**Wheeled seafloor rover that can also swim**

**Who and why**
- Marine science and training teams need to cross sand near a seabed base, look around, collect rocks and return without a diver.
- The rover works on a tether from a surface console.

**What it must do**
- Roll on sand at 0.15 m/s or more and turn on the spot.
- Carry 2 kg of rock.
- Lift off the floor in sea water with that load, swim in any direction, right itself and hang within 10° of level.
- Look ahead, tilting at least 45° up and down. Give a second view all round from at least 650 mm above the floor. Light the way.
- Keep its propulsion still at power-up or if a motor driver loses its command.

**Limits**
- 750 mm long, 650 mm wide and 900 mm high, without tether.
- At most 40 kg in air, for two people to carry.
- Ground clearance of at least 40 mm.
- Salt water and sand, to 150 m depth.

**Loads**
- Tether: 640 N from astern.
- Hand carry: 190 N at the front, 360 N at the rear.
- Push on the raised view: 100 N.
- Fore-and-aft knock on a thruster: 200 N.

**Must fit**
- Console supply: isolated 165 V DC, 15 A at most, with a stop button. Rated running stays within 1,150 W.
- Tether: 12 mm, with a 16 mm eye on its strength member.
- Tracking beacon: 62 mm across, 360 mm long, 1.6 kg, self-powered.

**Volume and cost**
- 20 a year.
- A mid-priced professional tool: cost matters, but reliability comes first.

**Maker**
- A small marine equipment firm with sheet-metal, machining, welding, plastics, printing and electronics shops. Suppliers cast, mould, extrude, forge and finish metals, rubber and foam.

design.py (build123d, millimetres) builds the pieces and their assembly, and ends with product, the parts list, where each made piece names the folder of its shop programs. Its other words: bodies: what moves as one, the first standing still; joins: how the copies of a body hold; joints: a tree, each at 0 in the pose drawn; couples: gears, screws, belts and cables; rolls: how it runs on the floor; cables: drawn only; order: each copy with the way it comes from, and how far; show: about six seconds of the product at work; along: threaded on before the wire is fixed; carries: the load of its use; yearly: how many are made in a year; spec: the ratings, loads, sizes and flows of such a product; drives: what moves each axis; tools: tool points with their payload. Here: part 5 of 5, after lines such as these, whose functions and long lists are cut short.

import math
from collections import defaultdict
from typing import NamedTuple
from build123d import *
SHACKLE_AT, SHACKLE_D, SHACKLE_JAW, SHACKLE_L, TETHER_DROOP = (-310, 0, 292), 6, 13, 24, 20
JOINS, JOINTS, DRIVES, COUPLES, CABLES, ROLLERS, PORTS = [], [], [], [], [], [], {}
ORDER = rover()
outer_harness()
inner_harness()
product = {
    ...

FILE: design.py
    # Rails
    #   165 V 15 A  from the surface console, isolated; its latching stop button opens both cores. Tether > 20 A socket > power board: 18 A plug, 15 A fuse,
    #               a 10 A plug for each driver, and a 2 A fuse and a plug for the converter.
    #               Rated running takes 6.9 A; all four thrusters at their peak, and the converter, 12.9 A.
    #   Earth       the tether's third core > a tag on a bare pad of the rear cap > a bond wire to the front cap, and four studs > each thruster's socket and
    #               lead > a tag on a bare pad in its housing. Toothed washers and bare pads carry it on to tube, tray, tail caps, noses, brackets and frame.
    #               The console watches the insulation against it.
    #   24 V 5 A    from the isolated converter (150 W, 2 A fuse) > control board. Only optocouplers cross from this side to the 165 V.
    #   12 V 1 A and 3.3 V 0.2 A from the control board's regulators, a fuse each. Only the pod's four control lines take 3.3 V out of the housing, each through 4k7 and a clamp.
    # Loads
    #   4 thrusters, 1.5 A (3 A peak, the driver's limit): each its own fused driver under the tray > 4-pin socket and plug, lead, gland > phase plug > stator;
    #     servo pulses for speed and direction from the control board's optocoupler. Without pulses (power-up, reset, a blown fuse, a plug off) it stops in 0.1 s.
    #     The side thruster lies 100 ahead of the middle, so the stern pair is mixed in, 45% each, to hold the heading.
    #   2 wheel motors, 1.2 A (1.5 A peak): 4 A fuse and 5 A plug on the control board > 6-pin pod lead > wheel board, one bridge each > gland, lead, plug on the drive head > motor plug > motor.
    #   2 lamps, 0.85 A: a fuse, dimmer switch and catch diode each on the control board > 2-pin socket and plug, lead.
    #   Tilt and pan motors, 0.1 A, their encoders and, over a slip ring, camera modules: a bridge, a resettable fuse and clamped inputs each > 8-pin camera leads.
    #   Fixed camera: fused 12 V and video on its own lead. Depth sensor, compass and two leak probes: control board. The beacon has its own cells.
    #   The controller's firmware, which must run its watchdog and stop all motors within 0.5 s of losing the link, is no part of this design
    "cables": CABLES,
    "order": ORDER,
    "show": [
        {"move": {"roll": 400, "port thruster": -1800, "starboard thruster": -1800}, "seconds": 2},
        {"move": {"camera tilt": -60, "camera pan": 100}, "light": True, "seconds": 2},
        {"move": {"camera tilt": 30, "camera pan": -260, "lift thruster": 1440, "side thruster": 1440}, "seconds": 2},
        {"move": {"roll": 0, "camera tilt": 0, "camera pan": 0, "port thruster": 0, "starboard thruster": 0}, "seconds": 2},
    ],
    # The mass is an estimate: 18 kg for the swimming vehicle, and the chassis, masts and bin on top.
    # As drawn it is 34.3 kg with its foam at 200 kg/m3, and displaces 31.4 litres: 21 N heavy in the sea, and 33 with 2 kg of rock, against a net lift
    # of 35 to 42 N. In fresh water it is 8 N heavier, and takes 1 kg with its trim weights off. For more grip on the sand the lift thruster runs astern.
    # Its buoyancy acts 54 above its weight; it hangs 5 degrees bow down when empty and 3 bow up when loaded.
    "spec": {
        "grams": 30000, "volts": 165, "watts": 1150, "ip": 68,
        "loads": [
            {"on": "Tether lug-1", "newtons": 640, "way": [-1, 0, 0], "at": SHACKLE_AT},
            {"on": "Bow rod-1", "newtons": 190, "way": [0, 0, 1]},
            {"on": "Cross tube-2", "newtons": 360, "way": [0, 0, 1]},
            {"on": "Mast head-1", "newtons": 100, "way": [1, 0, 0]},
            {"on": "Thruster housing-1", "newtons": 200, "way": [1, 0, 0]},
        ],
    },
}
